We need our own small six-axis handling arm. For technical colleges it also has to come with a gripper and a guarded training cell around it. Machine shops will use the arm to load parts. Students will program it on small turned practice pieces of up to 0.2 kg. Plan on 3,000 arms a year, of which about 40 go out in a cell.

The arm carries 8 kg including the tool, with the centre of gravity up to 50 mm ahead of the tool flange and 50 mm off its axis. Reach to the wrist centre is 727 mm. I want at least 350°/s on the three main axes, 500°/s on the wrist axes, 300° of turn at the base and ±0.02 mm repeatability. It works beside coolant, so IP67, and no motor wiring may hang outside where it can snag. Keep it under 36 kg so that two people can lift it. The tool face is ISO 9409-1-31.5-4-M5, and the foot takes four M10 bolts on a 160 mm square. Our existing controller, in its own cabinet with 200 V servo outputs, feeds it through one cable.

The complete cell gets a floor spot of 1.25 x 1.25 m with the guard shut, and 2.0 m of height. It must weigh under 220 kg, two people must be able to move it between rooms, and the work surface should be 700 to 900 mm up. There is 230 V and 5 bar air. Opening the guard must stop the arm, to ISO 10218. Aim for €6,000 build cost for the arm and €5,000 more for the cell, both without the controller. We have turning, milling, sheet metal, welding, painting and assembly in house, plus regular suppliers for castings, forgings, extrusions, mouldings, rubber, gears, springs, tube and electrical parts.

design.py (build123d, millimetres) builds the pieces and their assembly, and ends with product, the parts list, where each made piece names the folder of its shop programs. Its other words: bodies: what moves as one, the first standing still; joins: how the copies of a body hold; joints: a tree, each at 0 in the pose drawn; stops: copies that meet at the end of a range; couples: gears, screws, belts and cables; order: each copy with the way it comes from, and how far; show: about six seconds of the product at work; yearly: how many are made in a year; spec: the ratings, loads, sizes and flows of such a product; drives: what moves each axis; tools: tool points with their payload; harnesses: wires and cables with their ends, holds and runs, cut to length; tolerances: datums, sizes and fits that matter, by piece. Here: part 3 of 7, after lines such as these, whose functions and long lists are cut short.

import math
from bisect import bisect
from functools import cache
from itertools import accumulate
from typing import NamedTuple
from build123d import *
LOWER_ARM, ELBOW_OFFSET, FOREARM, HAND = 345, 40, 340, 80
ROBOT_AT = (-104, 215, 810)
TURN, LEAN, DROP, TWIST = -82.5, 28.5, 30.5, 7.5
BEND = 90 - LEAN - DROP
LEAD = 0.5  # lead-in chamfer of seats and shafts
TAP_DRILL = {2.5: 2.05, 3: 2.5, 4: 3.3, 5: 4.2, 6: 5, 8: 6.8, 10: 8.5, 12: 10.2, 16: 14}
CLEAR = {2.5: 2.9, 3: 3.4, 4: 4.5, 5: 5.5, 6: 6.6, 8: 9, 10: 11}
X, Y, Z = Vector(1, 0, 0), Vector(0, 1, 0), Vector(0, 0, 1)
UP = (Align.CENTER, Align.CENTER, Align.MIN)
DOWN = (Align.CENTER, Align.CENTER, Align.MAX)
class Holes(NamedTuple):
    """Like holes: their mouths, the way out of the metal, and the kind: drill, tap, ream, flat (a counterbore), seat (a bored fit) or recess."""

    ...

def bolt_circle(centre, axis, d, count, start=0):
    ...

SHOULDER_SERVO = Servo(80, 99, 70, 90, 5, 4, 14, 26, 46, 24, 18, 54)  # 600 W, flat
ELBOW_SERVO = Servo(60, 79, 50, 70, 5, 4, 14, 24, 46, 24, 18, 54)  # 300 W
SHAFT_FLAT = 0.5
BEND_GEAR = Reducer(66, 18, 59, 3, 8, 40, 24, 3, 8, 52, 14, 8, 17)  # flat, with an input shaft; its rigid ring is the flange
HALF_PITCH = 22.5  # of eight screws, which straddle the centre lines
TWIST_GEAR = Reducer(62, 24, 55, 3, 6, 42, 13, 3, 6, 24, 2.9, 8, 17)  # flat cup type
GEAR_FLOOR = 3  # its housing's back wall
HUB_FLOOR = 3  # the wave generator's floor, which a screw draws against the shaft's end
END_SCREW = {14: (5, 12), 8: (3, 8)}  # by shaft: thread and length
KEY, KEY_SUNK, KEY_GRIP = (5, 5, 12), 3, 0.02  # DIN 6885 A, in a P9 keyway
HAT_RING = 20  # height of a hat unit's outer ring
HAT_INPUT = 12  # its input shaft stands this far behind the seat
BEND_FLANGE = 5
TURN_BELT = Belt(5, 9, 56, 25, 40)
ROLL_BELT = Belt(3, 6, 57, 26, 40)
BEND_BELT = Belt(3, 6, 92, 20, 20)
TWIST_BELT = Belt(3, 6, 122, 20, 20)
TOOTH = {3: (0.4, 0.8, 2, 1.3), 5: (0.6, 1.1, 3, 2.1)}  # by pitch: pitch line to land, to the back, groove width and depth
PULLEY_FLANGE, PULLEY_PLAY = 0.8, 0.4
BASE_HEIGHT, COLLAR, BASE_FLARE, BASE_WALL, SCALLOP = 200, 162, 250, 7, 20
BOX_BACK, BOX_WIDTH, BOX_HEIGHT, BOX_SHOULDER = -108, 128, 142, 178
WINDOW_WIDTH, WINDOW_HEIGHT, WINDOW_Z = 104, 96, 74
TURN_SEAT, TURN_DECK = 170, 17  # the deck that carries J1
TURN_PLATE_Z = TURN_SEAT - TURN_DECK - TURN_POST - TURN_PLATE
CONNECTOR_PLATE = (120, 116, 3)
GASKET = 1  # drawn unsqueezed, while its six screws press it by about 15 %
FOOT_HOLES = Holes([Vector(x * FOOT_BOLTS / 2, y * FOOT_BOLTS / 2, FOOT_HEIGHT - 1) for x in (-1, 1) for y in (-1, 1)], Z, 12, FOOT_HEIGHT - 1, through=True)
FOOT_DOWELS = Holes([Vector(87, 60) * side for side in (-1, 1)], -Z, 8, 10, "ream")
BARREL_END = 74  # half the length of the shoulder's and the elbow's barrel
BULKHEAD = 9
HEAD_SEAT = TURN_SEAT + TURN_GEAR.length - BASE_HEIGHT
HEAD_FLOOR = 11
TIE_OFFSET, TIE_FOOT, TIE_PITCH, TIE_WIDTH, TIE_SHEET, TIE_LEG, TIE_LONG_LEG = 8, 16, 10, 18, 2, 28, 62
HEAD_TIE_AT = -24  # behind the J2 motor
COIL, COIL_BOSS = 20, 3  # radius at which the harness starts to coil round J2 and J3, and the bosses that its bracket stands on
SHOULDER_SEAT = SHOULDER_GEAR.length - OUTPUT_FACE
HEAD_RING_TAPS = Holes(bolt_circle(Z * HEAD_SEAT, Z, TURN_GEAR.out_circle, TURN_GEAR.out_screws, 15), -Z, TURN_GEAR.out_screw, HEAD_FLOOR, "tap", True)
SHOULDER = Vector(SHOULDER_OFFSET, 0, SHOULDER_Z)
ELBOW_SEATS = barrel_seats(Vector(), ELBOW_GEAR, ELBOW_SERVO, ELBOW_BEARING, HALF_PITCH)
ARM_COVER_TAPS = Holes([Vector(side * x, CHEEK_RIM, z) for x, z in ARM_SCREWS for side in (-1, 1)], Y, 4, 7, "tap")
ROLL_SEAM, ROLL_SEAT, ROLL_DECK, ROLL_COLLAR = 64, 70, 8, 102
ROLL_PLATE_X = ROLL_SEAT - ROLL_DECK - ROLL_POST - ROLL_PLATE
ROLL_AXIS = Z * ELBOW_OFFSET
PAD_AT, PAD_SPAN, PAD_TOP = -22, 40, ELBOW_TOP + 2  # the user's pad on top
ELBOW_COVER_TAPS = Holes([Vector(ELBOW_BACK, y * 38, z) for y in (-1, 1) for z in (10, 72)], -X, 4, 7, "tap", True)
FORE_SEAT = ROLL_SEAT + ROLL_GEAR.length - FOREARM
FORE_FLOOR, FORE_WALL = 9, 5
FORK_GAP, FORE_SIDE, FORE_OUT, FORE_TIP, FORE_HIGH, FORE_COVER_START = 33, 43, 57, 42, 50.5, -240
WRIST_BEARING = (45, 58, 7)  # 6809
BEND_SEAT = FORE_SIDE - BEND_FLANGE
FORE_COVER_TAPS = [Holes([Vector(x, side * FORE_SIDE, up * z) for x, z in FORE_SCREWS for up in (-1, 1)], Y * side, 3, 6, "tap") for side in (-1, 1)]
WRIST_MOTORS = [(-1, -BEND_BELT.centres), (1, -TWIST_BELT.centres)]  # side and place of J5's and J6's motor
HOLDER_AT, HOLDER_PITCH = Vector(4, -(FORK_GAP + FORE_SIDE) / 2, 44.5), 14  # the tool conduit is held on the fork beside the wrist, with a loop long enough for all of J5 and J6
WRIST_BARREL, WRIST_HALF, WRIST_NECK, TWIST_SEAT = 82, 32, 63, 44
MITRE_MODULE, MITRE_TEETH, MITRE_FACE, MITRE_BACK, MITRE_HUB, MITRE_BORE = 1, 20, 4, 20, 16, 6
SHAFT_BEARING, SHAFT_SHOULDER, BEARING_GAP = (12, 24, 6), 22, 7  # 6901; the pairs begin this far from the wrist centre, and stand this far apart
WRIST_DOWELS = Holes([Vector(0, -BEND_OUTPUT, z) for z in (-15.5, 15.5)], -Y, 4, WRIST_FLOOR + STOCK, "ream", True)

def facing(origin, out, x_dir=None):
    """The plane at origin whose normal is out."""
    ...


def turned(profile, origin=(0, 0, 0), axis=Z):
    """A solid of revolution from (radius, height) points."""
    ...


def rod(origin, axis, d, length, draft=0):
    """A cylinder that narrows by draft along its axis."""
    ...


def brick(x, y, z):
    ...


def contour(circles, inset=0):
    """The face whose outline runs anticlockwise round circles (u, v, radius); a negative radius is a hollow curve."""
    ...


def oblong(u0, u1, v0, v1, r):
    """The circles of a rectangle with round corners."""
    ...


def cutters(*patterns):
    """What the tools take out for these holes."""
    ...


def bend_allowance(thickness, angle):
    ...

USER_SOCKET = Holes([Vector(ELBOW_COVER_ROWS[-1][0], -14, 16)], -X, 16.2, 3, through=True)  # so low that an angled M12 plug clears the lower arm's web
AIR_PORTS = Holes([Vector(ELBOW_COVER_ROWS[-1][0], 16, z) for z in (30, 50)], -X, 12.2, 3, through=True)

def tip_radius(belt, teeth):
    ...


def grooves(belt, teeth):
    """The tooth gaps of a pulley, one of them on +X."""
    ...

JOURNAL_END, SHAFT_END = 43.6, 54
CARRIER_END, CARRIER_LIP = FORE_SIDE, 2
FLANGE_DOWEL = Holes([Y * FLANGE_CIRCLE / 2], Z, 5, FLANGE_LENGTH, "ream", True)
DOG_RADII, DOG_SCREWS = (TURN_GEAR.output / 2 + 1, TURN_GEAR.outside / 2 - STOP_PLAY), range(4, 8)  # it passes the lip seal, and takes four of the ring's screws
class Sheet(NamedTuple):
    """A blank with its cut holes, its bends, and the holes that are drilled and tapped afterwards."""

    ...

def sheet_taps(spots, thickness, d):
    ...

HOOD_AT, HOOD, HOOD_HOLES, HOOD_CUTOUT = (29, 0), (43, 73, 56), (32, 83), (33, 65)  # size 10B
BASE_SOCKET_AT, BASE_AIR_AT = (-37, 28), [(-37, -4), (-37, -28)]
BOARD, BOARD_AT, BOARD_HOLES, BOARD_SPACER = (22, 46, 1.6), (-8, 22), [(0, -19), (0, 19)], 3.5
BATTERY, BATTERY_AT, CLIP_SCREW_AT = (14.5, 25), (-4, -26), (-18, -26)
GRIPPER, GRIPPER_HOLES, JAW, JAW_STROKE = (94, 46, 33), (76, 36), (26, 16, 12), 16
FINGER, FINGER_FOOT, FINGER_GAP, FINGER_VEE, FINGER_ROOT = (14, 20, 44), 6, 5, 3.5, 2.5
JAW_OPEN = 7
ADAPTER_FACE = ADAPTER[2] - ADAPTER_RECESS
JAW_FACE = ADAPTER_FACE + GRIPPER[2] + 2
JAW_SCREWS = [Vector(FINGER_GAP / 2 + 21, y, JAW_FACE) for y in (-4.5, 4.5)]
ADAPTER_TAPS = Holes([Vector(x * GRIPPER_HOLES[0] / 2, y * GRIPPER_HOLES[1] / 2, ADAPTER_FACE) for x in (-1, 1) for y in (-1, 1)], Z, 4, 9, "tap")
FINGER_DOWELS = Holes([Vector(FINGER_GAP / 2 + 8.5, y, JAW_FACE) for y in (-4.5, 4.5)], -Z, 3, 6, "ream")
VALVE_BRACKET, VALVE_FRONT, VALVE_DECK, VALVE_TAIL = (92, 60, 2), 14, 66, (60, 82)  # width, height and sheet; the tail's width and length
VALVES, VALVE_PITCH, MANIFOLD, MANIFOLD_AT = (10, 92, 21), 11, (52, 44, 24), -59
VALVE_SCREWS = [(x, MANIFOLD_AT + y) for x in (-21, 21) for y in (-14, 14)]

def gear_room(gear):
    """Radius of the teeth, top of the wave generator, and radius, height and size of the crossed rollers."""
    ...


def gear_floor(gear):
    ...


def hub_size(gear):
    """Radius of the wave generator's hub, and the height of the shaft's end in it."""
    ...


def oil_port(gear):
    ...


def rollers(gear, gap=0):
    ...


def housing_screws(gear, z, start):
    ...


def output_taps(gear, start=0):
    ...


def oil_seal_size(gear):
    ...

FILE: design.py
@cache
def make_cup_output(gear, start=0):
    """The output flange with the flexible cup."""
    teeth, wave, race, z, size = gear_room(gear)
    r, low, neck = race - 0.01, gear_floor(gear) + 0.5, z - size - (2 if teeth > race else 1)
    with BuildPart() as output:
        add(turned([(0, gear.length), (r - LEAD, gear.length), (r, gear.length - LEAD), (r, neck), (teeth - 0.2, neck), (teeth - 0.2, low), (teeth - 0.8, low), (teeth - 0.8, wave + 0.8), (0, wave + 0.8)]))
        add(rollers(gear, 0.05), mode=Mode.SUBTRACT)
        add(cutters(output_taps(gear, start)), mode=Mode.SUBTRACT)
        if gear is BEND_GEAR:
            add([rod(Vector(0, m.Z, gear.length), -Z, WRIST_DOWELS.d, 5.5) for m in WRIST_DOWELS.mouths], mode=Mode.SUBTRACT)
        else:
            hub, shaft_end = hub_size(gear)
            add([rod(Vector(), Z, 2 * hub + 1, shaft_end + HUB_FLOOR + 0.5), rod(Vector(), Z, oil_port(gear).d, gear.length)], mode=Mode.SUBTRACT)
        if gear is TWIST_GEAR:
            add(rod(FLANGE_DOWEL.mouths[0] + Z * gear.length, -Z, FLANGE_DOWEL.d + 0.04, 5.5), mode=Mode.SUBTRACT)  # a sliding fit, as the skirt centres the flange
    return output.part


@cache
def make_wave_generator(gear):
    """A key, or on the small one a flat, drives its hub, and a screw draws it against the shaft's end."""
    teeth, wave, *_ = gear_room(gear)
    (hub, shaft_end), bore, hole, low = hub_size(gear), gear.shaft / 2, CLEAR[END_SCREW[gear.shaft][0]] / 2, GEAR_FLOOR + 0.5
    top = shaft_end + HUB_FLOOR
    with BuildPart() as plug:
        add(turned([(bore + LEAD, 0), (hub, 0), (hub, low), (teeth - 1, low), (teeth - 1, wave), (hub, wave), (hub, top), (hole, top), (hole, shaft_end), (bore, shaft_end), (bore, LEAD)]))
        if gear is TWIST_GEAR:
            add(brick((bore - SHAFT_FLAT + 0.02, bore + 1), (-bore / 2, bore / 2), (LEAD, shaft_end)))
        else:
            add(brick((0, bore + KEY[1] - KEY_SUNK + 0.3), (-KEY[0] / 2, KEY[0] / 2), (0, shaft_end)), mode=Mode.SUBTRACT)
    return plug.part


@cache
def make_bend_housing():
    gear = BEND_GEAR
    teeth, _, race, z, size = gear_room(gear)
    r, floor, (_, seal, width) = gear.spigot / 2 - 0.01, gear_floor(gear), oil_seal_size(gear)
    outside = [(gear.shaft / 2 + 0.05, -BEND_FLANGE), (gear.outside / 2, -BEND_FLANGE), (gear.outside / 2, 0), (r, 0), (r, gear.spigot_length - LEAD), (r - LEAD, gear.spigot_length)]
    inside = [(seal / 2, gear.spigot_length), (seal / 2, gear.spigot_length - width), (race + 0.3, gear.spigot_length - width), (race + 0.3, z - size - 1.5), (teeth, z - size - 1.5), (teeth, floor), (gear.shaft / 2 + 0.05, floor)]
    with BuildPart() as housing:
        add(turned(outside + inside))
        add(rollers(gear, 0.05), mode=Mode.SUBTRACT)
        screws = housing_screws(gear, -BEND_FLANGE, HALF_PITCH)
        add(cutters(Holes(screws, -Z, CLEAR[3], BEND_FLANGE, through=True), Holes(screws, -Z, 6, 3, "flat")), mode=Mode.SUBTRACT)
    return housing.part


def make_bend_input():
    teeth, wave, *_ = gear_room(BEND_GEAR)
    r, end, low = BEND_GEAR.shaft / 2, BEND_SEAT - SHAFT_END, gear_floor(BEND_GEAR) + 0.5
    with BuildPart() as shaft:
        add(turned([(0, end), (r - LEAD, end), (r, end + LEAD), (r, low), (teeth - 1, low), (teeth - 1, wave), (0, wave)]))
        add(brick((r - SHAFT_FLAT, 9), (-9, 9), (end, -BEND_FLANGE - 1)), mode=Mode.SUBTRACT)
    return shaft.part


def hat_taps(gear, start):
    return Holes(housing_screws(gear, 0, start), -Z, gear.screw, 2 * gear.screw, "tap")


@cache
def make_hat_housing(gear, start):
    """The rigid ring with the bearing's inner race."""
    teeth, wave, race, z, size = gear_room(gear)
    shaft, top = gear.shaft / 2 + 3.05, z + size + 1.5
    with BuildPart() as housing:
        add(turned([(shaft, -gear.spigot_length), (gear.spigot / 2 - 0.01, -gear.spigot_length), (gear.spigot / 2 - 0.01, 0), (race, 0), (race, top), (teeth - 2, top), (teeth - 2, 2), (shaft, 2)]))
        add(rollers(gear, 0.05), mode=Mode.SUBTRACT)
        add(cutters(hat_taps(gear, start)), mode=Mode.SUBTRACT)
    return housing.part


@cache
def make_hat_output(gear, start):
    """The outer race with the flexible hat."""
    teeth, wave, race, z, size = gear_room(gear)
    shaft, low, brim, r = gear.shaft / 2 + 3.05, gear.length - HAT_RING, z + size + 2, gear.outside / 2 - 0.01
    with BuildPart() as output:
        add(turned([(shaft, gear.length), (r - LEAD, gear.length), (r, gear.length - LEAD), (r, low + 1), (r - 0.5, low), (race + 0.3, low), (race + 0.3, brim), (teeth - 2.2, brim), (teeth - 2.2, 2.5), (teeth - 2.8, 2.5), (teeth - 2.8, brim + 1), (shaft, brim + 1)]))
        add(rollers(gear, 0.05), mode=Mode.SUBTRACT)
        add(cutters(Holes(bolt_circle(Z * gear.length, Z, gear.out_circle, gear.out_screws, start), Z, CLEAR[gear.out_screw], HAT_RING, through=True)), mode=Mode.SUBTRACT)
    return output.part


def input_taps(pulley):
    return Holes(bolt_circle(-Z * HAT_INPUT, Z, pulley.circle, pulley.screws), -Z, pulley.screw, 6.5, "tap", True)


def make_hat_input(pulley):
    gear = pulley.gear
    teeth, wave, *_ = gear_room(gear)
    bore, shaft, end, back = gear.shaft / 2, gear.shaft / 2 + 3, pulley.end / 2 - 0.01, -gear.spigot_length - 0.5
    with BuildPart() as hollow:
        add(turned([(bore, -HAT_INPUT), (end, -HAT_INPUT), (end, back), (shaft, back), (shaft, 2.5), (teeth - 3, 2.5), (teeth - 3, wave), (shaft, wave), (shaft, gear.length - 1), (bore, gear.length - 1)]))
        add(cutters(input_taps(pulley)), mode=Mode.SUBTRACT)
    return hollow.part


# ================================================================== belts, small pulleys and mitre gears
def belt_point(belt, s, h):
    """The point s along the loop, clockwise from the top of the motor pulley, and h outside the pitch line."""
    r1, r2, c = belt.radius(belt.driver), belt.radius(belt.driven), belt.centres
    a = math.asin((r1 - r2) / c)
    run, wrap = c * math.cos(a), r2 * (math.pi - 2 * a)
    s %= belt.teeth * belt.pitch
    if s < run:
        return (r1 + h) * math.sin(a) + s * math.cos(a), (r1 + h) * math.cos(a) - s * math.sin(a)
    if s < run + wrap:
        t = math.pi / 2 - a - (s - run) / r2
        return c + (r2 + h) * math.cos(t), (r2 + h) * math.sin(t)
    s -= run + wrap
    if s < run:
        return c + (r2 + h) * math.sin(a) - s * math.cos(a), -(r2 + h) * math.cos(a) - s * math.sin(a)
    t = a - math.pi / 2 - (s - run) / r1
    return (r1 + h) * math.cos(t), (r1 + h) * math.sin(t)


def driver_phase(belt):
    """How far the motor pulley stands turned when a gap of the driven pulley lies on +X."""
    return 180 + 180 / belt.driver * (belt.teeth % 2)


def make_belt(belt):
    land, back, width, depth = TOOTH[belt.pitch]
    r1, r2 = belt.radius(belt.driver), belt.radius(belt.driven)
    a = math.asin((r1 - r2) / belt.centres)
    first = belt.centres * math.cos(a) + r2 * (math.pi / 2 - a)
    tooth = [(-0.44 * width, 0.02 - land), (-0.25 * width, 0.2 - land - depth), (0.25 * width, 0.2 - land - depth), (0.44 * width, 0.02 - land)]
    with BuildPart() as loop:
        with BuildSketch():
            add(contour([(0, 0, r1 + back), (belt.centres, 0, r2 + back)]))
            Polygon(*[belt_point(belt, first + k * belt.pitch + u, h) for k in range(belt.teeth) for u, h in tooth][::-1], align=None, mode=Mode.SUBTRACT)
        extrude(amount=belt.width / 2, both=True)
    return loop.part


def pulley_screw(bore):
    """Thread and length of the set screw, which sits between the teeth."""
    return (4, 10) if bore > 10 else (3, 4)


@cache
def make_flanged_pulley(belt, bore):
    tip, half = tip_radius(belt, belt.driver), belt.width / 2 + PULLEY_PLAY
    with BuildPart() as pulley:
        Cylinder(tip, 2 * half)
        extrude(grooves(belt, belt.driver), half, both=True, mode=Mode.SUBTRACT)
        with Locations((0, 0, half + PULLEY_FLANGE / 2), (0, 0, -half - PULLEY_FLANGE / 2)):
            Cylinder(tip + 1.8, PULLEY_FLANGE)
        Hole(bore / 2 + 0.01)
        add(rod((0, 0, 0), X, pulley_screw(bore)[0], tip + 1), mode=Mode.SUBTRACT)
    return pulley.part


MITRE_SCREW_AT = MITRE_BACK - 3


@cache
def make_mitre_gear():
    """The apex of its cones is the origin; a gap lies on +X."""
    pitch = MITRE_MODULE * MITRE_TEETH / 2
    toe, k = 1 - MITRE_FACE / (pitch * math.sqrt(2)), MITRE_MODULE / math.sqrt(2)
    flank = [(0.88, -1.4), (0.84, -0.5), (0.7, 0), (0.52, 0.5), (0.28, 0.95)]  # half thickness and height on the back cone, in modules
    heel = [Vector(pitch + h * k, side * u * MITRE_MODULE, pitch - h * k) for side in (1, -1) for u, h in flank[::side]]
    root = (pitch - 1.25 * k, pitch + 1.25 * k)
    with BuildPart() as gear:
        add(turned([(MITRE_BORE / 2, root[1] * toe + 0.5), (root[0] * toe - 0.5, root[1] * toe + 0.5), (root[0] * toe, root[1] * toe), root, (MITRE_HUB / 2, 2 * pitch - MITRE_HUB / 2), (MITRE_HUB / 2, MITRE_BACK), (MITRE_BORE / 2, MITRE_BACK)]))
        with PolarLocations(0, MITRE_TEETH, 180 / MITRE_TEETH):
            add(Solid.make_loft([Wire.make_polygon([p * size for p in heel]) for size in (0.995, toe + 0.005)], True))
        add(rod(Z * MITRE_SCREW_AT, X, 3, MITRE_HUB), mode=Mode.SUBTRACT)
    return gear.part


# ================================================================== sockets, battery, gripper and valves
HOOD_SEAT, HOOD_GLAND, HOOD_PEGS = 22, (48, 58), (-22, 22)


def make_hood_housing():
    with BuildPart() as housing:
        with BuildSketch():
            RectangleRounded(HOOD[0], HOOD_HOLES[1] + 10, 4)
            with GridLocations(*HOOD_HOLES, 2, 2):
                Circle(CLEAR[4] / 2, mode=Mode.SUBTRACT)
        extrude(amount=4)
        with BuildSketch():
            RectangleRounded(*HOOD[:2], 6)
        extrude(amount=HOOD_SEAT)
        with Locations([(x * (HOOD[0] / 2 + 1), y, 10) for x in (-1, 1) for y in HOOD_PEGS]):  # spring latches
            Box(1.4, 14, HOOD_SEAT + 3, align=UP)
        with Locations([(0, y, 14) for y in HOOD_PEGS]):
            Cylinder(3, HOOD[0] + 6, rotation=(0, 90, 0))
        with Locations([(0, y, HOOD_SEAT + 7) for y in HOOD_PEGS]):
            Cylinder(2.55, HOOD[0] + 6, rotation=(0, 90, 0), mode=Mode.SUBTRACT)
        Box(HOOD_CUTOUT[0] - 4, HOOD_CUTOUT[1] - 4, 4, align=DOWN)  # the contact insert
    return housing.part


def make_hood():
    gland, length = HOOD_GLAND
    with BuildPart() as hood:
        with BuildSketch(Plane.XY.offset(HOOD_SEAT)):
            RectangleRounded(*HOOD[:2], 6)
        extrude(amount=HOOD[2] - HOOD_SEAT)
        chamfer(hood.faces().sort_by(Axis.Z)[-1].edges(), 3)
        r, top = gland / 2, HOOD[2] + length
        add(turned([(0, HOOD[2] - 16), (r - 4, HOOD[2] - 16), (r + 1, HOOD[2] - 6), (r + 1, HOOD[2] + 6), (r - 2, HOOD[2] + 6), (r - 2, top - 24), (r - 1, top - 24), (r - 3, top - 3), (r - 6, top), (0, top)]))
        with BuildSketch(Plane.XY.offset(HOOD[2] + 9)):  # the gland's nut
            RegularPolygon(r - 1, 8, major_radius=False, rotation=22.5)
        extrude(amount=20)
        for side in (-1, 1):  # the two screws of its cable clamp
            add([rod((-12, side * (r - 5), top - 10), X, 11, 24), rod((-15, side * (r - 5), top - 10), X, 7, 30)])
        with Locations([(0, y, HOOD_SEAT + 7) for y in HOOD_PEGS]):  # locking pegs
            Cylinder(2.5, HOOD[0] + 2, rotation=(0, 90, 0))
    return hood.part


@cache
def make_bulkhead(thread, flats, front, back, bore):
    """A panel socket or push-in union: its collar bears on z = 0, its thread points to -z."""
    with BuildPart() as socket:
        with BuildSketch():
            RegularPolygon(flats / 2, 6, major_radius=False)
        extrude(amount=3)
        Cylinder(0.38 * flats, front, align=UP)
        Cylinder(thread / 2, back, align=DOWN)
        Hole(bore / 2)
    return socket.part


@cache
def make_nut(thread, flats, height):
    with BuildPart() as nut:
        with BuildSketch():
            RegularPolygon(flats / 2, 6, major_radius=False)
            Circle(thread / 2, mode=Mode.SUBTRACT)
        extrude(amount=height)
    return nut.part


def make_battery():
    with BuildPart() as cell:
        Cylinder(BATTERY[0] / 2, BATTERY[1], rotation=(90, 0, 0))
        chamfer(cell.edges().filter_by(GeomType.CIRCLE), 0.5)
    return cell.part


def make_battery_clip():
    """A P-clip: the cell's axis is Y, and its foot lies on the plate below."""
    r, foot = BATTERY[0] / 2, BATTERY_AT[0] - CLIP_SCREW_AT[0]
    with BuildPart() as clip:
        with BuildSketch(Plane.XZ):
            Circle(r + 1)
            with Locations((0, -r - 1)):
                Rectangle(foot + 4, 2, align=Align.MIN)
            Circle(r, mode=Mode.SUBTRACT)
        extrude(amount=5, both=True)
        with Locations((foot, 0)):
            Hole(CLEAR[3] / 2)
    return clip.part


JAW_RACK = 5
GRIPPER_ELBOWS = [Vector(GRIPPER[0] / 2, y, ADAPTER_FACE + 9) for y in (-11, 11)]
GRIPPER_PORTS = [root + X * 8 + Z * 17 for root in GRIPPER_ELBOWS]
SWITCH_GROOVE, JAW_SWITCH, JAW_SWITCH_AT = (3, 4, 9), (22, 4.5), (-32, 26)  # depth, width and height of the groove; length and height of a switch


def jaw_section(gap=0):
    """A T across the jaw's way: y and z."""
    low, half = JAW_FACE - JAW[2], JAW[1] / 2 + gap
    side = [(half + 3, low - gap), (half + 3, low + 4 + gap), (half, low + 4 + gap), (half, JAW_FACE)]
    return side + [(-y, z) for y, z in side[::-1]]


def make_gripper_body():
    length, width, height = GRIPPER
    top = ADAPTER_FACE + height
    with BuildPart() as body:
        with Locations((0, 0, ADAPTER_FACE)):
            Box(*GRIPPER, align=UP)
        chamfer(body.edges().filter_by(Axis.X), 1)
        with BuildSketch(Plane.YZ):
            Polygon(*jaw_section(0.05), align=None)
        extrude(amount=FINGER_GAP / 2 + JAW[0] + JAW_STROKE, both=True, mode=Mode.SUBTRACT)
        add(brick((-FINGER_GAP / 2, FINGER_GAP / 2), (-JAW[1], JAW[1]), (JAW_FACE - JAW[2] - 1, top)))  # the pinion's bridge
        reach = FINGER_GAP / 2 + JAW[0] + JAW_STROKE
        add(brick((-reach, reach), (-JAW_RACK - 0.55, JAW_RACK + 0.55), (JAW_FACE - JAW[2] - JAW_RACK - 0.55, JAW_FACE - JAW[2])), mode=Mode.SUBTRACT)
        with Locations([(0, y * width / 2, ADAPTER_FACE + z) for y in (-1, 1) for z in (SWITCH_GROOVE[2], height - SWITCH_GROOVE[2])]):
            Box(length, 2 * SWITCH_GROOVE[0], SWITCH_GROOVE[1], mode=Mode.SUBTRACT)
        screws = [m + Z * height for m in ADAPTER_TAPS.mouths]
        add(cutters(Holes(screws, Z, CLEAR[4], height, through=True), Holes(screws, Z, 7.4, 5, "flat")), mode=Mode.SUBTRACT)
        for root, port in zip(GRIPPER_ELBOWS, GRIPPER_PORTS):  # elbow speed controllers, each with its lock nut and knurled needle
            add(turned([(0, 0), (4, 0), (4, 3), (5, 3), (5, 13), (3.5, 14), (3.5, 17), (2, 17), (2, 21), (3.5, 21), (3.5, 26), (0, 26)], root, X))
            add(turned([(0, 0), (3.5, 0), (3.5, 2), (4.5, 2), (4.5, 12), (3, 12), (3, 17), (0, 17)], port, -Z))
    return body.part


def make_jaw_switch():
    """A reed switch in the gripper's groove, whose floor is z = 0; its lead leaves toward x."""
    length, height = JAW_SWITCH
    with BuildPart() as switch:
        Box(length, SWITCH_GROOVE[1], height, align=UP)
        with Locations((4 - length / 2, 0, height)):  # its set screw and lamp
            Hole(1.2, 1)
        with Locations((4, 0, height)):
            Box(4, 2, 0.6, align=UP)
    return switch.part


def make_gripper_jaw():
    with BuildPart() as jaw:
        with BuildSketch(Plane.YZ.offset(FINGER_GAP / 2)):
            Polygon(*jaw_section(), align=None)
        extrude(amount=JAW[0])
        low, heel = JAW_FACE - JAW[2], FINGER_GAP / 2 + JAW[0]
        add([brick((-JAW_STROKE - 4, heel), (0.5, JAW_RACK + 0.5), (low - JAW_RACK - 0.5, low - 0.5)), brick((heel - 10, heel), (0.5, JAW_RACK + 0.5), (low - 1, low))])
        add(cutters(Holes(JAW_SCREWS, Z, 3, 7, "tap"), Holes(FINGER_DOWELS.mouths, Z, FINGER_DOWELS.d, 5.5)), mode=Mode.SUBTRACT)
    return jaw.part


VALVE_TAPS = Holes([Vector(x, y, 0) for x, y in VALVE_SCREWS], -Z, 3, 7, "tap")
VALVE_FEEDS = [Vector(-MANIFOLD[0] / 2 - 9, MANIFOLD_AT + y, MANIFOLD[2] / 2) for y in (-9, 9)]  # supply and exhaust
VALVE_OUTLETS = [Vector(x, MANIFOLD_AT + MANIFOLD[1] / 2 + 9, MANIFOLD[2] / 2) for x in (-5.5, 5.5)]
VALVE_LEADS = Vector(0, MANIFOLD_AT - VALVES[1] / 2 + 5, MANIFOLD[2] + VALVES[2] + 6)


def make_valve_block():
    """Three 10 mm valves on a manifold, which stands on z = 0."""
    width, length, height = VALVES
    deck, top = MANIFOLD[2], MANIFOLD[2] + VALVES[2]
    with BuildPart() as block:
        with Locations((0, MANIFOLD_AT)):
            Box(*MANIFOLD, align=UP)
        chamfer(block.edges().filter_by(Axis.Z), 1.5)
        for x in (-VALVE_PITCH, 0, VALVE_PITCH):
            with Locations((x, MANIFOLD_AT, deck)):
                Box(width, length, height, align=UP)
            with Locations((x, MANIFOLD_AT, top)), GridLocations(0, MANIFOLD[1] + 14, 1, 2):  # the seams of the two solenoids
                Box(width, 1, 2, mode=Mode.SUBTRACT)
            with Locations((x, MANIFOLD_AT, top)), GridLocations(0, MANIFOLD[1], 1, 2):  # manual overrides
                Hole(2, 1.5)
            with Locations((x, VALVE_LEADS.Y, top)):  # plug
                Box(width - 2, 10, VALVE_LEADS.Z - top, align=UP)
        add([rod(port, out, 9, 9) for ports, out in ((VALVE_FEEDS, X), (VALVE_OUTLETS, -Y)) for port in ports])
        add(cutters(VALVE_TAPS), mode=Mode.SUBTRACT)
    return block.part


USER_PLUG = (20, 7.5, 26)  # an angled M12 plug: height of its cable's axis over the socket's seat, radius, and reach of its gland


def make_user_plug():
    """Its nut runs on the socket's nose; its cable leaves toward x."""
    axis, r, reach = USER_PLUG
    with BuildPart() as plug:
        add(turned([(0, 9), (7.06, 9), (7.06, 3), (r + 1, 3), (r + 1, 12), (r - 1, 13), (r - 1, axis + 4), (r - 3, axis + 6), (0, axis + 6)]))
        add(turned([(0, 0), (5, 0), (5, reach - 12), (3.5, reach), (0, reach)], Z * axis, X))
    return plug.part


HOSE_ELBOW = (15, 4.5, 14)  # height of its outlet over the union's seat, its radius and its reach


def make_hose_elbow():
    """Its stem plugs into a push-in union; its hose leaves toward x."""
    axis, r, reach = HOSE_ELBOW
    with BuildPart() as elbow:
        add(turned([(0, 0), (2.02, 0), (2.02, 9), (r - 1, 9), (r - 1, axis + 2), (r - 2.5, axis + 3.5), (0, axis + 3.5)]))
        add(turned([(0, 0), (3, 0), (3, 3), (r, 4.5), (r, reach - 2), (3, reach - 2), (3, reach - 1), (r, reach - 1), (r, reach), (0, reach)], Z * axis, X))
    return elbow.part


# ================================================================== the links' frames, as the arm stands
BASE = Pos(ROBOT_AT)
HEAD = BASE * Pos(0, 0, BASE_HEIGHT) * Rot(0, 0, TURN)
ARM = HEAD * Pos(SHOULDER) * Rot(0, LEAN, 0)
DRIVE_SIDE = ARM * Rot(0, 0, 180)
ELBOW = ARM * Pos(0, 0, LOWER_ARM) * Rot(0, DROP, 0)
FORE = ELBOW * Pos(FOREARM, 0, ELBOW_OFFSET)
WRIST = FORE * Rot(0, BEND, 0)


def on(frame, origin, out, x_dir=None):
    """The place at origin in a frame, with its z along out."""
    return frame * facing(origin, out, x_dir).location


def at(frame, *point):
    """A point of a frame, in the product."""
    return [round(v, 3) for v in (frame * Pos(*point)).position]


def way(frame, direction):
    """A direction of a frame, in the product."""
    return [round(v, 6) for v in (frame * Pos(direction)).position - frame.position]


def in_holes(frame, holes, height=0):
    """Places for screws whose heads bear this far out from the holes' mouths."""
    return [on(frame, m + holes.out * height, holes.out) for m in holes.mouths]


def from_behind(frame, holes, extra=0):
    """Places for screws that go in at the far end of through holes."""
    return [on(frame, m - holes.out * (holes.depth + extra), -holes.out) for m in holes.mouths]


def on_spots(frame, spots, height=0, out=Z):
    return [on(frame, Vector(x, y, height), out) for x, y, *_ in spots]


def on_hub(unit, gear):
    return unit * Pos(0, 0, hub_size(gear)[1] + HUB_FLOOR)


def set_screw_place(frame, shaft, length):
    return on(frame, X * (shaft / 2 - SHAFT_FLAT + length), X)


TOOL = on(WRIST, X * HAND, X) * Rot(0, 0, TWIST)

# reducers: the housing on one link, the output on the next
TURN_UNIT, TURN_OUTPUT = BASE * Pos(0, 0, TURN_SEAT), HEAD * Pos(0, 0, TURN_SEAT - BASE_HEIGHT)
STOP_DOG = HEAD * Pos(0, 0, HEAD_SEAT - HAT_RING)
RING_SCREWS = [place for k, place in enumerate(in_holes(HEAD, HEAD_RING_TAPS, HAT_RING)) if k not in DOG_SCREWS]
SHOULDER_UNIT, SHOULDER_OUTPUT = on(HEAD, SHOULDER + Y * SHOULDER_SEAT, -Y), on(ARM, Y * SHOULDER_SEAT, -Y)
ELBOW_UNIT, ELBOW_OUTPUT = on(ELBOW, ELBOW_SEATS.pilot.mouths[0], -Y), on(ARM, ELBOW_SEATS.pilot.mouths[0] + Z * LOWER_ARM, -Y)
ROLL_UNIT = on(ELBOW, ROLL_AXIS + X * ROLL_SEAT, X)
ROLL_INPUT = on(ELBOW, ROLL_AXIS + X * ROLL_SEAT, X, -Z)
BEND_UNIT, BEND_OUTPUT_AT = on(FORE, -Y * BEND_SEAT, Y), on(WRIST, -Y * BEND_SEAT, Y)
TWIST_UNIT = on(WRIST, X * TWIST_SEAT, X)
TWIST_OUTPUT = TWIST_UNIT * Rot(0, 0, TWIST)

# belt stages: the origin is the motor's flange, z its shaft, and x points to the driven pulley
TURN_STAGE = BASE * Pos(-TURN_BELT.centres, 0, TURN_PLATE_Z)
ROLL_STAGE = on(ELBOW, ROLL_AXIS + Vector(ROLL_PLATE_X, 0, ROLL_BELT.centres), X, -Z)
BEND_STAGE, TWIST_STAGE = [on(FORE, Vector(x, side * FORE_SIDE, 0), Y * side) for side, x in WRIST_MOTORS]
TURN_PLANE, ROLL_PLANE, WRIST_PLANE = 15.5, 8.5, 6.8  # the belts' middles, from the motors' flanges

TURN_MOTOR, ROLL_MOTOR, BEND_MOTOR, TWIST_MOTOR = TURN_STAGE, ROLL_STAGE * Rot(0, 0, 90), BEND_STAGE * Rot(0, 0, 90), TWIST_STAGE * Rot(0, 0, -90)
SHOULDER_MOTOR, ELBOW_MOTOR = [unit * Pos(0, 0, -BULKHEAD) * Rot(0, 0, 180) for unit in (SHOULDER_UNIT, ELBOW_UNIT)]
STAGES = [(TURN_STAGE, TURN_BELT, TURN_PLANE), (ROLL_STAGE, ROLL_BELT, ROLL_PLANE), (BEND_STAGE, BEND_BELT, WRIST_PLANE), (TWIST_STAGE, TWIST_BELT, WRIST_PLANE)]
TURN_ROTOR, ROLL_ROTOR, BEND_ROTOR, TWIST_ROTOR = [stage * Rot(0, 0, driver_phase(belt)) for stage, belt, _ in STAGES]
TURN_DRIVER, ROLL_DRIVER, BEND_DRIVER, TWIST_DRIVER = [stage * Pos(0, 0, z) * Rot(0, 0, driver_phase(belt)) for stage, belt, z in STAGES]
BEND_DRIVEN, TWIST_DRIVEN = [stage * Pos(belt.centres, 0, z) for stage, belt, z in STAGES[2:]]

CROSS_SHAFT = on(FORE, (0, 0, 0), Y)
PINION_SHAFT = on(WRIST, (0, 0, 0), X) * Rot(0, 0, 180 / MITRE_TEETH + BEND)
CARRIER = on(WRIST, (0, 0, 0), Y)
SHAFT_BEARINGS = [Pos(0, 0, SHAFT_SHOULDER + k * (SHAFT_BEARING[2] + BEARING_GAP)) for k in (0, 1)]
SHOULDER_BEARING_AT, ELBOW_BEARING_AT = [on(ARM, Vector(0, BARREL_END, z), -Y) for z in (0, LOWER_ARM)]
WRIST_BEARING_AT = CARRIER * Pos(0, 0, CARRIER_END - CARRIER_LIP - WRIST_BEARING[2])

# tie brackets: the bundle runs along z, TIE_OFFSET from the leg
BASE_TIE = on(BASE, Vector(TIE_OFFSET + 2 * TIE_FOOT, 0, TURN_PLATE_Z), -Z, X)  # turned away from the axis, so that a loop hangs under it
HEAD_TIE = on(HEAD, Vector(HEAD_TIE_AT, -TIE_OFFSET, HEAD_SEAT + HEAD_FLOOR), Z, Y)
ROLL_TIE = on(ROLL_STAGE, Vector(ROLL_BELT.centres, -TIE_OFFSET, 0), -Z, Y)
FORE_TIE = on(FORE, Vector(FORE_SEAT + FORE_FLOOR, 0, -TIE_OFFSET), X, Z)
# axis brackets: z lies along the axis, and x points to the tie
SHOULDER_TIE, ELBOW_TIE = [on(motor, -Z * (servo.length + COIL_BOSS), -Z, -Y) for motor, servo in ((SHOULDER_MOTOR, SHOULDER_SERVO), (ELBOW_MOTOR, ELBOW_SERVO))]

PANEL = on(BASE, Vector(BOX_BACK - GASKET, 0, WINDOW_Z), -X, -Y)  # the connector plate
PANEL_FACE = PANEL * Pos(0, 0, CONNECTOR_PLATE[2])
BOARD_PLACE = on(PANEL, Vector(*BOARD_AT, -BOARD_SPACER), -Z)
BATTERY_PLACE = on(PANEL, Vector(*BATTERY_AT, -BATTERY[0] / 2 - 1), -Z, -X)
USER_SOCKETS = [PANEL_FACE * Pos(BASE_SOCKET_AT), *in_holes(ELBOW, USER_SOCKET)]
AIR_UNIONS = [*[PANEL_FACE * Pos(spot) for spot in BASE_AIR_AT], *in_holes(ELBOW, AIR_PORTS)]
VALVE_FOOT = on(ELBOW, Vector(PAD_AT, 0, PAD_TOP), Z, -Y)
VALVE_PLACE = VALVE_FOOT * Pos(0, 0, VALVE_BRACKET[2])
USER_PLUGS = [USER_SOCKETS[0] * Rot(0, 0, 180), USER_SOCKETS[1]]
HOSE_ELBOWS = [on(ELBOW, port, -X, Y) for port in AIR_PORTS.mouths]
HOLDER_PLACE = FORE * Pos(HOLDER_AT)
JAWS = [TOOL * Rot(0, 0, turn) * Pos(JAW_OPEN, 0, 0) for turn in (0, 180)]
JAW_SWITCHES = [on(TOOL, Vector(x, GRIPPER[1] / 2 - SWITCH_GROOVE[0], ADAPTER_FACE + SWITCH_GROOVE[2]), Y, X * way_) for x, way_ in zip(JAW_SWITCH_AT, (1, -1))]
ARM_COVER_SEATS, ELBOW_COVER_SEATS = in_holes(ARM, ARM_COVER_TAPS) + in_holes(DRIVE_SIDE, ARM_COVER_TAPS), in_holes(ELBOW, ELBOW_COVER_TAPS)
FORE_COVER_SEATS = [place for taps in FORE_COVER_TAPS for place in in_holes(FORE, taps)]


# ================================================================== the cell: sizes (the product's own frame)
CELL, CELL_HEIGHT, STAND_FOOT, STAND_TOP = 1000, 1800, 125, 770
STOUT, SLIM = 60, 30  # the two profiles of the 30 series
SLOT = [(4.1, 0), (4.1, 2), (8.25, 2), (8.25, 4.8), (4.05, 9)]  # half a slot 8: across and deep
SLOT_LIP, SLOT_DEPTH, PROFILE_CORE, PROFILE_CORNER, WRENCH_HOLE = SLOT[1][1], SLOT[-1][1], TAP_DRILL[8], 2, 7
STOUT_VOID = [(28, 4.5), (24.4, 4.5), (19.9, 9), (11, 9), (9, 11), (9, 19.9), (4.5, 24.4), (4.5, 28)]  # a quarter of it
EDGE = CELL / 2
STAND_AXIS, GUARD_AXIS, INNER_SLOT = EDGE - STOUT / 2, EDGE - SLIM / 2, EDGE - STOUT + SLIM / 2
STAND_OPENING, GUARD_OPENING = EDGE - STOUT, EDGE - SLIM
SILL, LINTEL = STAND_FOOT + STOUT, STAND_TOP - STOUT  # the stand's openings
GUARD_SILL, GUARD_LINTEL = STAND_TOP + SLIM, CELL_HEIGHT - SLIM
CORNER_PLATE, CASTOR_AT, CASTOR = (132, 12), 65, (75, 25, 25, 104)  # wheel, its width, trail and height
BRACKET, BRACKET_HOLE, BRACKET_TAP, FITTING = (45, 20), 27, 15, 5  # a pane's corner is screwed to the tap in the cheek; fittings are this thick under their screws
BRACE, BRACE_HOLE = 240, 258
BLOCK, BLOCK_TAP, BLOCK_AT = (22, 20, 28), 19, 155
WASHER = (6.4, 12, 1.6)  # ISO 7089
PANE, PANE_GAP, ROOF_SHEET, SIDE_PANEL, DOOR_SHEET, CAP = 5, 3, 3, 8, 8, 3  # the doors' panes have a free edge, and are thicker
PLANK, PLANKS, PLANK_SLOTS, PLANK_VOID = (2 * GUARD_OPENING - 2, 156, 18), 6, 5, (18, 4.5)
TABLE = STAND_TOP + PLANK[2]
BEARERS = [ROBOT_AT[0] - 97, ROBOT_AT[0] + 97]
CABLE_HOLE, CABLE_HOLE_AT = 90, (-388, 390)  # the manipulator cable's hood passes it
ROBOT_PLATE, ROBOT_PLATE_Y, ROBOT_PLATE_SCREWS = (250, 250, ROBOT_AT[2] - TABLE), 219, [(x, y) for x in (-112, -40, 40, 112) for y in (-111, 111)]
DOOR_GAP, DOOR_HEIGHT, HINGE, HINGE_AT, HINGE_PITCH, DOOR_SCREW_AT = 3, 962, (62, 60), 383, 36, 295
STILE_AT, HINGE_X = GUARD_OPENING - DOOR_GAP - SLIM / 2, GUARD_OPENING - DOOR_GAP / 2
HINGE_LEAF = 8
DOOR_RAIL, DOOR_RAIL_AT = STILE_AT - SLIM / 2 - CAP - 2, (DOOR_HEIGHT - SLIM) / 2
MAGNET, MAGNET_AT = (40, 8, SLOT_DEPTH), 45  # in the rear slot of both rails, against switch shelf and sill stop
HANDLE, HANDLE_AT, HANDLE_LEAN = (14, 110, 56), 22, 38
SWITCH, SWITCH_AT, SWITCH_PITCH, SWITCH_SHELF = (31, 96, 30), (-38, 76), 20, (210, 74, 62, 2)

SWITCH_FRONT, SWITCH_HEAD, SWITCH_GRIP, SWITCH_GLAND = 18, 30, 27, 12  # its head begins this far behind the door
KEY_SPACER, KEY_OFFSET, KEY_PITCH = (88, SLIM, 12), 13, 30  # under each door's top rail
DOOR_KEY, KEY_TONGUE = (46, 22, 2), (12, 51)  # the key's plate, and its tongue's width and reach from the screws
STOP_BOX, STOP_AT, STOP_PITCH = (70, 70, 58), (-390, STAND_TOP - SLIM / 2), 52
RESET_BOX, RESET_AT = (70, 30, 30), -300  # behind the stop box
DISPLAY, DISPLAY_AT = (300, 216, 10), (-294, 1038)  # its bezel lies on the outside of the right pane, and faces the operator
DISPLAY_BODY, DISPLAY_PITCH = (260, 170, 32), (282, 192)  # the body passes the pane, and four screws from inside hold the bezel
DISPLAY_LEAD_AT = -230  # where its data lead runs down the stand
FIXTURE, FIXTURE_AT, NESTS, PEG = (256, 196, 8), (-62, -186), (66, 105), (28, 20, 9, 50)
LOCATOR, LOCATOR_SCREW_AT, LOCATOR_GRIP = (56, 20, 20), 20, 13  # side, arm and height; the two screws of each block stand over neighbouring slots
SENSOR_ROW, SENSOR_LENS, AMPLIFIER_LENS, LENS_HEIGHT = -48, 6, 14, FIXTURE[2] + 4  # each lens looks over the fixture at the foot of a peg in an outer rear nest
SENSOR_AT, AMPLIFIER_AT = [(FIXTURE_AT[0] + side * NESTS[0] - lens, SENSOR_ROW) for side, lens in ((-1, SENSOR_LENS), (1, AMPLIFIER_LENS))]
STRIP_AT, STRIP = (-98, 18), (84, 24, 18)
BACKPLATE, BACKPLATE_Y, DUCT, DIN = (2 * GUARD_OPENING - 4, LINTEL - SILL, 30, 2), -240, (40, 60), (35, 27, 7.5)
DUCT_ROWS, DUCT_LEFT, DUCT_RIGHT, DUCT_SPLIT, DUCT_PITCH = (210, 405, 600), -403, 420, 120, 25
UPPER_ROW, LOWER_ROW = 502, 308
DIN_SLOT = (15, 6.2, 25)  # length, width and pitch
DIN_RAILS = [(-395, 115, UPPER_ROW), (175, 405, UPPER_ROW), (-395, 405, LOWER_ROW)]
EARTH_BAR, EARTH_BAR_AT = (160, 18, 8), (135, 360)
PLATE_EARTH, SERRATED = (21, 360), {4: (4.3, 8, 0.8), 6: (6.4, 11, 1)}  # DIN 6798 A washers, which bite through paint and anodising
GLAND_PLATE, GLANDS_AT, GLAND_SCREWS_AT = (140, 76, 2), (-329, -229), (-319, -239)  # under two slots of the bottom duct
GLAND, MAINS_CORD = (16, 20, 22, 6), 7.1  # thread, flats, body and the thread's length; the stop line is as thick as the mains cord
ARM_CABLE, CABLE_CLIP = 24, (15, 1.5, 22)  # the manipulator cable, and its clip's width, band and foot
FLANGE_ROW = BACKPLATE[2] - 11  # the screws in the backplate's flanges, from its front


# ================================================================== profiles
def slot_points(middle, face):
    """The way round a slot in an upper face, from right to left."""
    return [(middle + u, face - v) for u, v in SLOT] + [(middle - u, face - v) for u, v in SLOT[::-1]]


def quarters(points):
    return [p for turn in ((1, 0), (0, 1), (-1, 0), (0, -1)) for p in [(x * turn[0] - y * turn[1], x * turn[1] + y * turn[0]) for x, y in points]]


def slots_of(size):
    return [0] if size == SLIM else [SLIM / 2, -SLIM / 2]


def profile_outline(size):
    return quarters([(size / 2, size / 2), *(p for middle in slots_of(size) for p in slot_points(middle, size / 2))])


def profile_cores(size):
    return [(x, y) for x in slots_of(size) for y in slots_of(size)]


@cache
def profile_section(size):
    with BuildSketch() as section_:
        Polygon(*profile_outline(size), align=None)
        fillet([v for v in vertices() if abs(v.X) == abs(v.Y) == size / 2], PROFILE_CORNER)
        with Locations(profile_cores(size)):
            Circle(PROFILE_CORE / 2, mode=Mode.SUBTRACT)
        if size == STOUT:
            Polygon(*quarters(STOUT_VOID), align=None, mode=Mode.SUBTRACT)
    return section_.sketch


class Profile(NamedTuple):
    """A cut length along z, with the cores that are tapped at its foot and its head, and the heights of its wrench holes."""

    size: float
    length: float
    foot: tuple = ()
    head: tuple = ()
    wrench: tuple = ()

    @property
    def taps(self):
        return [Holes([Vector(x, y, z) for x, y in cores], out, 8, 22, "tap") for cores, z, out in ((self.foot, 0, -Z), (self.head, self.length, Z)) if cores]

    @property
    def holes(self):
        return [Holes([out * self.size / 2 + across * u + Z * z for u in slots_of(self.size) for z in self.wrench], out, WRENCH_HOLE, self.size, through=True) for out, across in ((X, Y), (Y, X)) if self.wrench]


JOINT_CORES, CORE = ((SLIM / 2, SLIM / 2), (-SLIM / 2, SLIM / 2)), ((0, 0),)
STAND_POST = Profile(STOUT, STAND_TOP - STAND_FOOT, tuple(profile_cores(STOUT)), (), (STOUT - SLIM / 2, LINTEL - STAND_FOOT + SLIM / 2))
STAND_RAIL = Profile(STOUT, 2 * STAND_OPENING, JOINT_CORES, JOINT_CORES)
GUARD_POST = Profile(SLIM, CELL_HEIGHT - STAND_TOP, (), (), (SLIM / 2, GUARD_LINTEL - STAND_TOP + SLIM / 2))
GUARD_RAIL = Profile(SLIM, 2 * GUARD_OPENING, CORE, CORE)
DOOR_STILE, DOOR_BAR = Profile(SLIM, DOOR_HEIGHT - 2 * CAP), Profile(SLIM, DOOR_RAIL)


@cache
def make_profile(profile):
    with BuildPart() as bar:
        extrude(profile_section(profile.size), profile.length)
        for holes in profile.taps + profile.holes:
            add(cutters(holes), mode=Mode.SUBTRACT)
    return bar.part


GUARD_BOLT_AT = 400  # two screws draw each sill down on to the stand's top rail
GUARD_BOLT_HOLES = Holes([Vector(0, SLIM / 2, GUARD_OPENING + side * GUARD_BOLT_AT) for side in (-1, 1)], Y, CLEAR[6], SLIM, through=True)
GUARD_BOLT_SINKS = Holes(GUARD_BOLT_HOLES.mouths, Y, 13, SLOT_DEPTH + 0.2, "flat")


def make_guard_sill():
    with BuildPart() as sill:
        add(make_profile(GUARD_RAIL))
        add(cutters(GUARD_BOLT_HOLES), mode=Mode.SUBTRACT)
        add(cutters(GUARD_BOLT_SINKS), mode=Mode.SUBTRACT)
    return sill.part


PLANK_SLOTS_AT = [SLIM * (k - PLANK_SLOTS // 2) for k in range(PLANK_SLOTS)]
PLANK_HOLES = Holes([Vector(x, y, PLANK[2]) for x, y in [(-INNER_SLOT, SLIM / 2), (BEARERS[0] - SLIM / 2, -SLIM / 2), (BEARERS[1] + SLIM / 2, -SLIM / 2), (INNER_SLOT, SLIM / 2)]], Z, CLEAR[6], PLANK[2], through=True)
SUNK_HEAD = 13.44  # ISO 10642 M6


def plank_outline():
    """Across the plank: y and z; and its hollows."""
    _, width, height = PLANK
    outline = [(-width / 2, 0), (width / 2, 0), (width / 2, height), *(p for y in PLANK_SLOTS_AT[::-1] for p in slot_points(y, height)), (-width / 2, height)]
    half, low, high = PLANK_VOID[0] / 2, 2.2, 2.2 + PLANK_VOID[1]
    return outline, [[(y - half, low), (y + half, low), (y + half, high), (y - half, high)] for y in PLANK_SLOTS_AT]


def countersink(mouth, out=Z):
    return turned([(0, 0), (SUNK_HEAD / 2, 0), (0, -SUNK_HEAD / 2)], mouth, out)


def make_plank(cable_hole=False):
    outline, hollows = plank_outline()
    with BuildPart() as plank:
        with BuildSketch(Plane.YZ):
            Polygon(*outline, align=None)
            for hollow in hollows:
                Polygon(*hollow, align=None, mode=Mode.SUBTRACT)
        extrude(amount=PLANK[0] / 2, both=True)
        add(cutters(PLANK_HOLES), mode=Mode.SUBTRACT)
        add([countersink(m) for m in PLANK_HOLES.mouths], mode=Mode.SUBTRACT)
        if cable_hole:
            with Locations((CABLE_HOLE_AT[0], 0)):
                Hole(CABLE_HOLE / 2)
    return plank.part


# ================================================================== plates and panes of the cell
ROBOT_PLATE_TAPS = Holes([Vector(m.X, m.Y + ROBOT_AT[1] - ROBOT_PLATE_Y, ROBOT_PLATE[2]) for m in FOOT_HOLES.mouths], Z, 10, ROBOT_PLATE[2], "tap", True)
ROBOT_PLATE_HOLES = Holes([Vector(x, y, ROBOT_PLATE[2]) for x, y in ROBOT_PLATE_SCREWS], Z, CLEAR[6], ROBOT_PLATE[2], through=True)
ROBOT_PLATE_SINKS = Holes(ROBOT_PLATE_HOLES.mouths, Z, 11, 9, "flat")
ROBOT_PLATE_DOWELS = Holes([Vector(m.X, m.Y + ROBOT_AT[1] - ROBOT_PLATE_Y, ROBOT_PLATE[2]) for m in FOOT_DOWELS.mouths], Z, FOOT_DOWELS.d, 12, "ream")


def make_robot_plate():
    with BuildPart() as plate:
        Box(*ROBOT_PLATE, align=UP)
        add(cutters(ROBOT_PLATE_TAPS, ROBOT_PLATE_HOLES, ROBOT_PLATE_DOWELS), mode=Mode.SUBTRACT)
        add(cutters(ROBOT_PLATE_SINKS), mode=Mode.SUBTRACT)
    return plate.part


def corner_plate():
    side, t = CORNER_PLATE
    out, far = STOUT / 2 + 1, STOUT / 2 + 1 - side
    with BuildSketch() as flat:
        add(contour([(out - 3, out - 3, 3), (-out + 3, out - 3, 3), (far + 8, -CASTOR_AT + 25, 8), (far + 8, far + 8, 8), (-CASTOR_AT + 25, far + 8, 8), (out - 3, -out + 3, 3)]))
        with Locations(profile_cores(STOUT)):
            Circle(CLEAR[8] / 2, mode=Mode.SUBTRACT)
    return Sheet(flat.sketch, t, taps=[sheet_taps([(0, 0)], t, 16), sheet_taps([(-CASTOR_AT, -CASTOR_AT)], t, 12)])


class Pane(NamedTuple):
    """A routed panel: its limits, its notches and windows as (x, y, width, height), and its screw holes."""

    x: tuple
    y: tuple
    thickness: float
    notches: tuple = ()
    screws: tuple = ()
    screw: float = 6

    @property
    def outline(self):
        with BuildSketch() as flat:
            add(contour(oblong(*self.x, *self.y, 2)))
            for x, y, width, height in self.notches:
                with Locations((x, y)):
                    RectangleRounded(width, height, 4, mode=Mode.SUBTRACT)
        return flat.sketch

    @property
    def holes(self):
        return Holes([Vector(x, y, self.thickness) for x, y in self.screws], Z, self.screw + 1, self.thickness, through=True)


def make_pane(pane, *more):
    with BuildPart() as sheet:
        extrude(pane.outline, pane.thickness)
        if pane.screws:
            add(cutters(pane.holes, *more), mode=Mode.SUBTRACT)
    return sheet.part


def around(half):
    return -half, half


def four(x, y):
    return tuple((i * x, j * y) for i in (-1, 1) for j in (-1, 1))


GUARD_MIDDLE, GUARD_HALF = (STAND_TOP + CELL_HEIGHT) / 2, (GUARD_LINTEL - GUARD_SILL) / 2
STAND_MIDDLE, STAND_HALF = (SILL + LINTEL) / 2, (LINTEL - SILL) / 2
GUARD_BLOCKS = [(x, y, (0, -y)) for x, y in four(BLOCK_AT, GUARD_HALF)] + [(x, y, (-x, 0)) for x, y in four(GUARD_OPENING, BLOCK_AT)]
FRONT_BLOCKS = [(0, y, (0, -y)) for y in around(STAND_HALF)] + [(x, 0, (-x, 0)) for x in around(STAND_OPENING)]


def block_screws(blocks):
    return tuple(tuple(Vector(x, y) + Vector(out).normalized() * BLOCK_TAP)[:2] for x, y, out in blocks)


INSET_PANE = Pane(around(GUARD_OPENING - PANE_GAP), around(GUARD_HALF - PANE_GAP), PANE, (), block_screws(GUARD_BLOCKS) + four(GUARD_OPENING - BRACKET_TAP, GUARD_HALF - BRACKET_TAP), 5)
FRONT_PANE = Pane(around(STAND_OPENING - PANE_GAP), around(STAND_HALF - PANE_GAP), PANE, (), block_screws(FRONT_BLOCKS) + four(STAND_OPENING - BRACKET_TAP, STAND_HALF - BRACKET_TAP), 5)
RIGHT_NOTCHES = ((STOP_AT[0], STOP_AT[1] - GUARD_MIDDLE, STOP_BOX[0] + 6, STOP_BOX[1] + 6), (DISPLAY_AT[0], DISPLAY_AT[1] - GUARD_MIDDLE, DISPLAY_BODY[0] + 2, DISPLAY_BODY[1] + 2))
DISPLAY_SCREWS = four(DISPLAY_PITCH[0] / 2, DISPLAY_PITCH[1] / 2)
RIGHT_PANE = Pane(around(EDGE - 2), around(GUARD_HALF + SLIM - 2), PANE, RIGHT_NOTCHES, four(BLOCK_AT, GUARD_HALF + SLIM / 2) + four(GUARD_AXIS, BLOCK_AT) + four(GUARD_AXIS, GUARD_HALF - 15))
DISPLAY_HOLES = Holes([Vector(DISPLAY_AT[0] + x, DISPLAY_AT[1] - GUARD_MIDDLE + y, PANE) for x, y in DISPLAY_SCREWS], Z, 5, PANE, through=True)
PANE_PORTS = Holes([Vector(y, TABLE + 80 - GUARD_MIDDLE, PANE) for y in (STOP_AT[0] + 45, DISPLAY_LEAD_AT)], Z, 20, PANE, through=True)  # for the leads of stop box and display
ROOF = Pane(around(EDGE), around(EDGE), ROOF_SHEET, tuple((x, y, 2 * SLIM + 4, 2 * SLIM + 4) for x, y in four(EDGE, EDGE)), four(2 * BLOCK_AT, GUARD_AXIS))
STAND_PANEL = Pane(around(STAND_OPENING + SLOT_DEPTH - 0.5), (-STAND_HALF - SLOT_DEPTH, STAND_HALF + SLOT_DEPTH - 0.5), SIDE_PANEL, tuple((x, y, 30, 30) for x, y in four(STAND_OPENING + 12, STAND_HALF + 12)))
DOOR_SCREWS = tuple((x, side * y) for side in (-1, 1) for x, y in [(STILE_AT, DOOR_RAIL_AT), (STILE_AT, DOOR_SCREW_AT), (HANDLE_AT, DOOR_RAIL_AT)])
DOOR_PANE = Pane((2, STILE_AT + SLIM / 2 - 2), around(DOOR_HEIGHT / 2 - 1), DOOR_SHEET, tuple((HINGE_X, y, HINGE[0] + 6, HINGE[1] + 6) for y in around(HINGE_AT)), DOOR_SCREWS)
HANDLE_HOLES = Holes([Vector(HANDLE_AT, y, DOOR_SHEET) for y in around(HANDLE[1] / 2)], Z, CLEAR[5], DOOR_SHEET, through=True)

SHELF_MIDDLE = sum(SWITCH_AT) / 2
SHELF_SCREWS = [(x, SWITCH_SHELF[2] - SLIM / 2 + 3) for x in around(80)]
SWITCH_SCREWS = [(x - SHELF_MIDDLE + u, SWITCH_FRONT + SWITCH_HEAD + 10) for x in SWITCH_AT for u in around(SWITCH_PITCH / 2)]
KEY_HOLES = Holes([Vector(KEY_OFFSET + x, 0, KEY_SPACER[2]) for x in around(KEY_PITCH / 2)], Z, CLEAR[6], KEY_SPACER[2], through=True)


def make_key_spacer():
    with BuildPart() as spacer:
        with BuildSketch():
            RectangleRounded(*KEY_SPACER[:2], 3)
        extrude(amount=KEY_SPACER[2])
        add(cutters(KEY_HOLES), mode=Mode.SUBTRACT)
    return spacer.part


def switch_shelf():
    """The flat's foot is the shelf; its leg is also the doors' stop."""
    width, foot, leg, t = SWITCH_SHELF
    zone = bend_allowance(t, 90)
    with BuildSketch() as flat:
        add(contour(oblong(-width / 2, width / 2, 2 * t - zone - (leg - 2 * t), foot, 3)))
        with Locations([(x, 2 * t - zone - (z - 2 * t)) for x, z in SHELF_SCREWS]):
            Circle(CLEAR[6] / 2, mode=Mode.SUBTRACT)
    return Sheet(flat.sketch, t, [((width / 2, 2 * t - zone / 2), (-width / 2, 2 * t - zone / 2), 90)], [sheet_taps(SWITCH_SCREWS, t, 4)])


SILL_STOP = (140, 32, 42, 2)  # width, foot, leg and sheet
SILL_SCREWS = [(-20, y) for y in around(45)]


def sill_stop():
    """It stands on the table, and stops and holds the doors' feet."""
    width, foot, leg, t = SILL_STOP
    zone = bend_allowance(t, 90)
    with BuildSketch() as flat:
        add(contour(oblong(-foot, zone + leg - 4 * t, *around(width / 2), 3)))
        with Locations(SILL_SCREWS):
            Circle(CLEAR[6] / 2, mode=Mode.SUBTRACT)
    return Sheet(flat.sketch, t, [((zone / 2 - 2 * t, width / 2), (zone / 2 - 2 * t, -width / 2), 90)])


DIN_SCREWS = [(x, z) for start, end, z in DIN_RAILS for x in (start + 8, end - 8)]
EARTH_BAR_SCREWS = [(EARTH_BAR_AT[0] + x, EARTH_BAR_AT[1]) for x in around(EARTH_BAR[0] / 2 - 7)]
GLAND_PLATE_TAPS = Holes([Vector(-x, -BACKPLATE[1] / 2, FLANGE_ROW) for x in GLAND_SCREWS_AT], -Y, 4, BACKPLATE[3], "tap", True)
GLAND_SPOTS = [(x, -DUCT[1] / 2) for x in GLANDS_AT]


def backplate():
    """Seen from behind, with its middle as the origin; both flanges fold backward."""
    width, height, flange, t = BACKPLATE
    zone, start = bend_allowance(t, 90), height / 2 - 2 * t
    with BuildSketch() as flat:
        RectangleRounded(width, 2 * (start + zone + flange - 2 * t), 3)
        with Locations(four(INNER_SLOT, start + zone + FLANGE_ROW - 2 * t)):
            Circle(CLEAR[6] / 2, mode=Mode.SUBTRACT)
    bends = [((-side * width / 2, side * (start + zone / 2)), (side * width / 2, side * (start + zone / 2)), 90) for side in (1, -1)]
    return Sheet(flat.sketch, t, bends, [sheet_taps([(-x, z - STAND_MIDDLE) for x, z in [*DIN_SCREWS, *EARTH_BAR_SCREWS, PLATE_EARTH]], t, 4), GLAND_PLATE_TAPS])


def gland_plate():
    """It hangs under the backplate's lower flange; y = 0 is the backplate's front."""
    width, depth, t = GLAND_PLATE
    with BuildSketch() as flat:
        with Locations((sum(GLANDS_AT) / 2, BACKPLATE[2] - depth / 2)):
            RectangleRounded(width, depth, 4)
        with Locations(GLAND_SPOTS):
            Circle(GLAND[0] / 2 + 0.2, mode=Mode.SUBTRACT)
        with Locations([(x, FLANGE_ROW) for x in GLAND_SCREWS_AT]):
            Circle(CLEAR[4] / 2, mode=Mode.SUBTRACT)
    return Sheet(flat.sketch, t)


NEST_SPOTS = [(NESTS[0] * k, y) for y in around(NESTS[1] / 2) for k in (-1, 0, 1)]  # alike whichever way the plate is laid in
NEST, NEST_LEAD = PEG[0] + 0.6, 1.5


def fixture_plate():
    with BuildSketch() as flat:
        RectangleRounded(*FIXTURE[:2], 4)
        with Locations(NEST_SPOTS):
            Circle(NEST / 2, mode=Mode.SUBTRACT)
    return Sheet(flat.sketch, FIXTURE[2])


def make_fixture_plate():
    with BuildPart() as plate:
        extrude(fixture_plate().flat, FIXTURE[2])
        chamfer([wire.edge() for wire in plate.faces().sort_by(Axis.Z)[-1].inner_wires()], NEST_LEAD)
    return plate.part


LOCATOR_HOLES = Holes([Vector(x, y, LOCATOR[2]) for x, y in ((LOCATOR[1] / 2, -LOCATOR_SCREW_AT), (-LOCATOR_SCREW_AT, LOCATOR[1] / 2))], Z, CLEAR[6], LOCATOR[2], through=True)
LOCATOR_SINKS = Holes(LOCATOR_HOLES.mouths, Z, 15, LOCATOR[2] - LOCATOR_GRIP, "flat")


def locator_outline():
    """Its origin is the fixture's corner."""
    side, arm, _ = LOCATOR
    with BuildSketch() as outline:
        add(contour(oblong(arm - side, arm, arm - side, arm, 1)))
        with Locations((0.2, 0.2)):
            RectangleRounded(side, side, 3.2, align=Align.MAX, mode=Mode.SUBTRACT)
    return outline.sketch


def make_locator():
    with BuildPart() as block:
        extrude(locator_outline(), LOCATOR[2])
        add(cutters(LOCATOR_HOLES, LOCATOR_SINKS), mode=Mode.SUBTRACT)
    return block.part


def peg_profile():
    foot, step, stem, height = PEG
    return [(foot / 2 - LEAD, 0), (foot / 2, LEAD), (foot / 2, step - LEAD), (foot / 2 - LEAD, step), (stem / 2, step), (stem / 2, height - LEAD), (stem / 2 - LEAD, height)]


def make_peg():
    with BuildPart() as peg:
        with BuildSketch(Plane.XZ):
            Polygon((0, 0), *peg_profile(), (0, PEG[3]), align=None)
        revolve(axis=Axis.Z)
    return peg.part


# ================================================================== bought fittings of the cell; a slot's face is z = 0 and runs along x
@cache
def make_sunk_screw(length):
    with BuildPart() as screw:
        add(turned([(0, -length), (3, -length), (3, 3 - SUNK_HEAD / 2), (SUNK_HEAD / 2, 0), (0, 0)]))
        with BuildSketch():
            RegularPolygon(2, 6, major_radius=False)
        extrude(amount=-2.5, mode=Mode.SUBTRACT)
    return screw.part


NUT_THREAD = Holes([Z * -0.5], Z, 6, 6, "tap", True)


def make_slot_nut():
    """Its spring clip bears on the slot's floor, so that it stays where it is slid, in upright slots too."""
    with BuildPart() as nut:
        add([brick((-7, 7), (-6, 6), (-6.5, -SLOT_LIP)), brick((-7, 7), (-3.9, 3.9), (-SLOT_LIP, -0.5))])
        Hole(3)
        with BuildSketch(Plane.XZ):
            Polygon((3.6, -6.5), (6, -SLOT_DEPTH), (7, -SLOT_DEPTH), (4.6, -6.5), align=None)
        extrude(amount=3, both=True)
    return nut.part
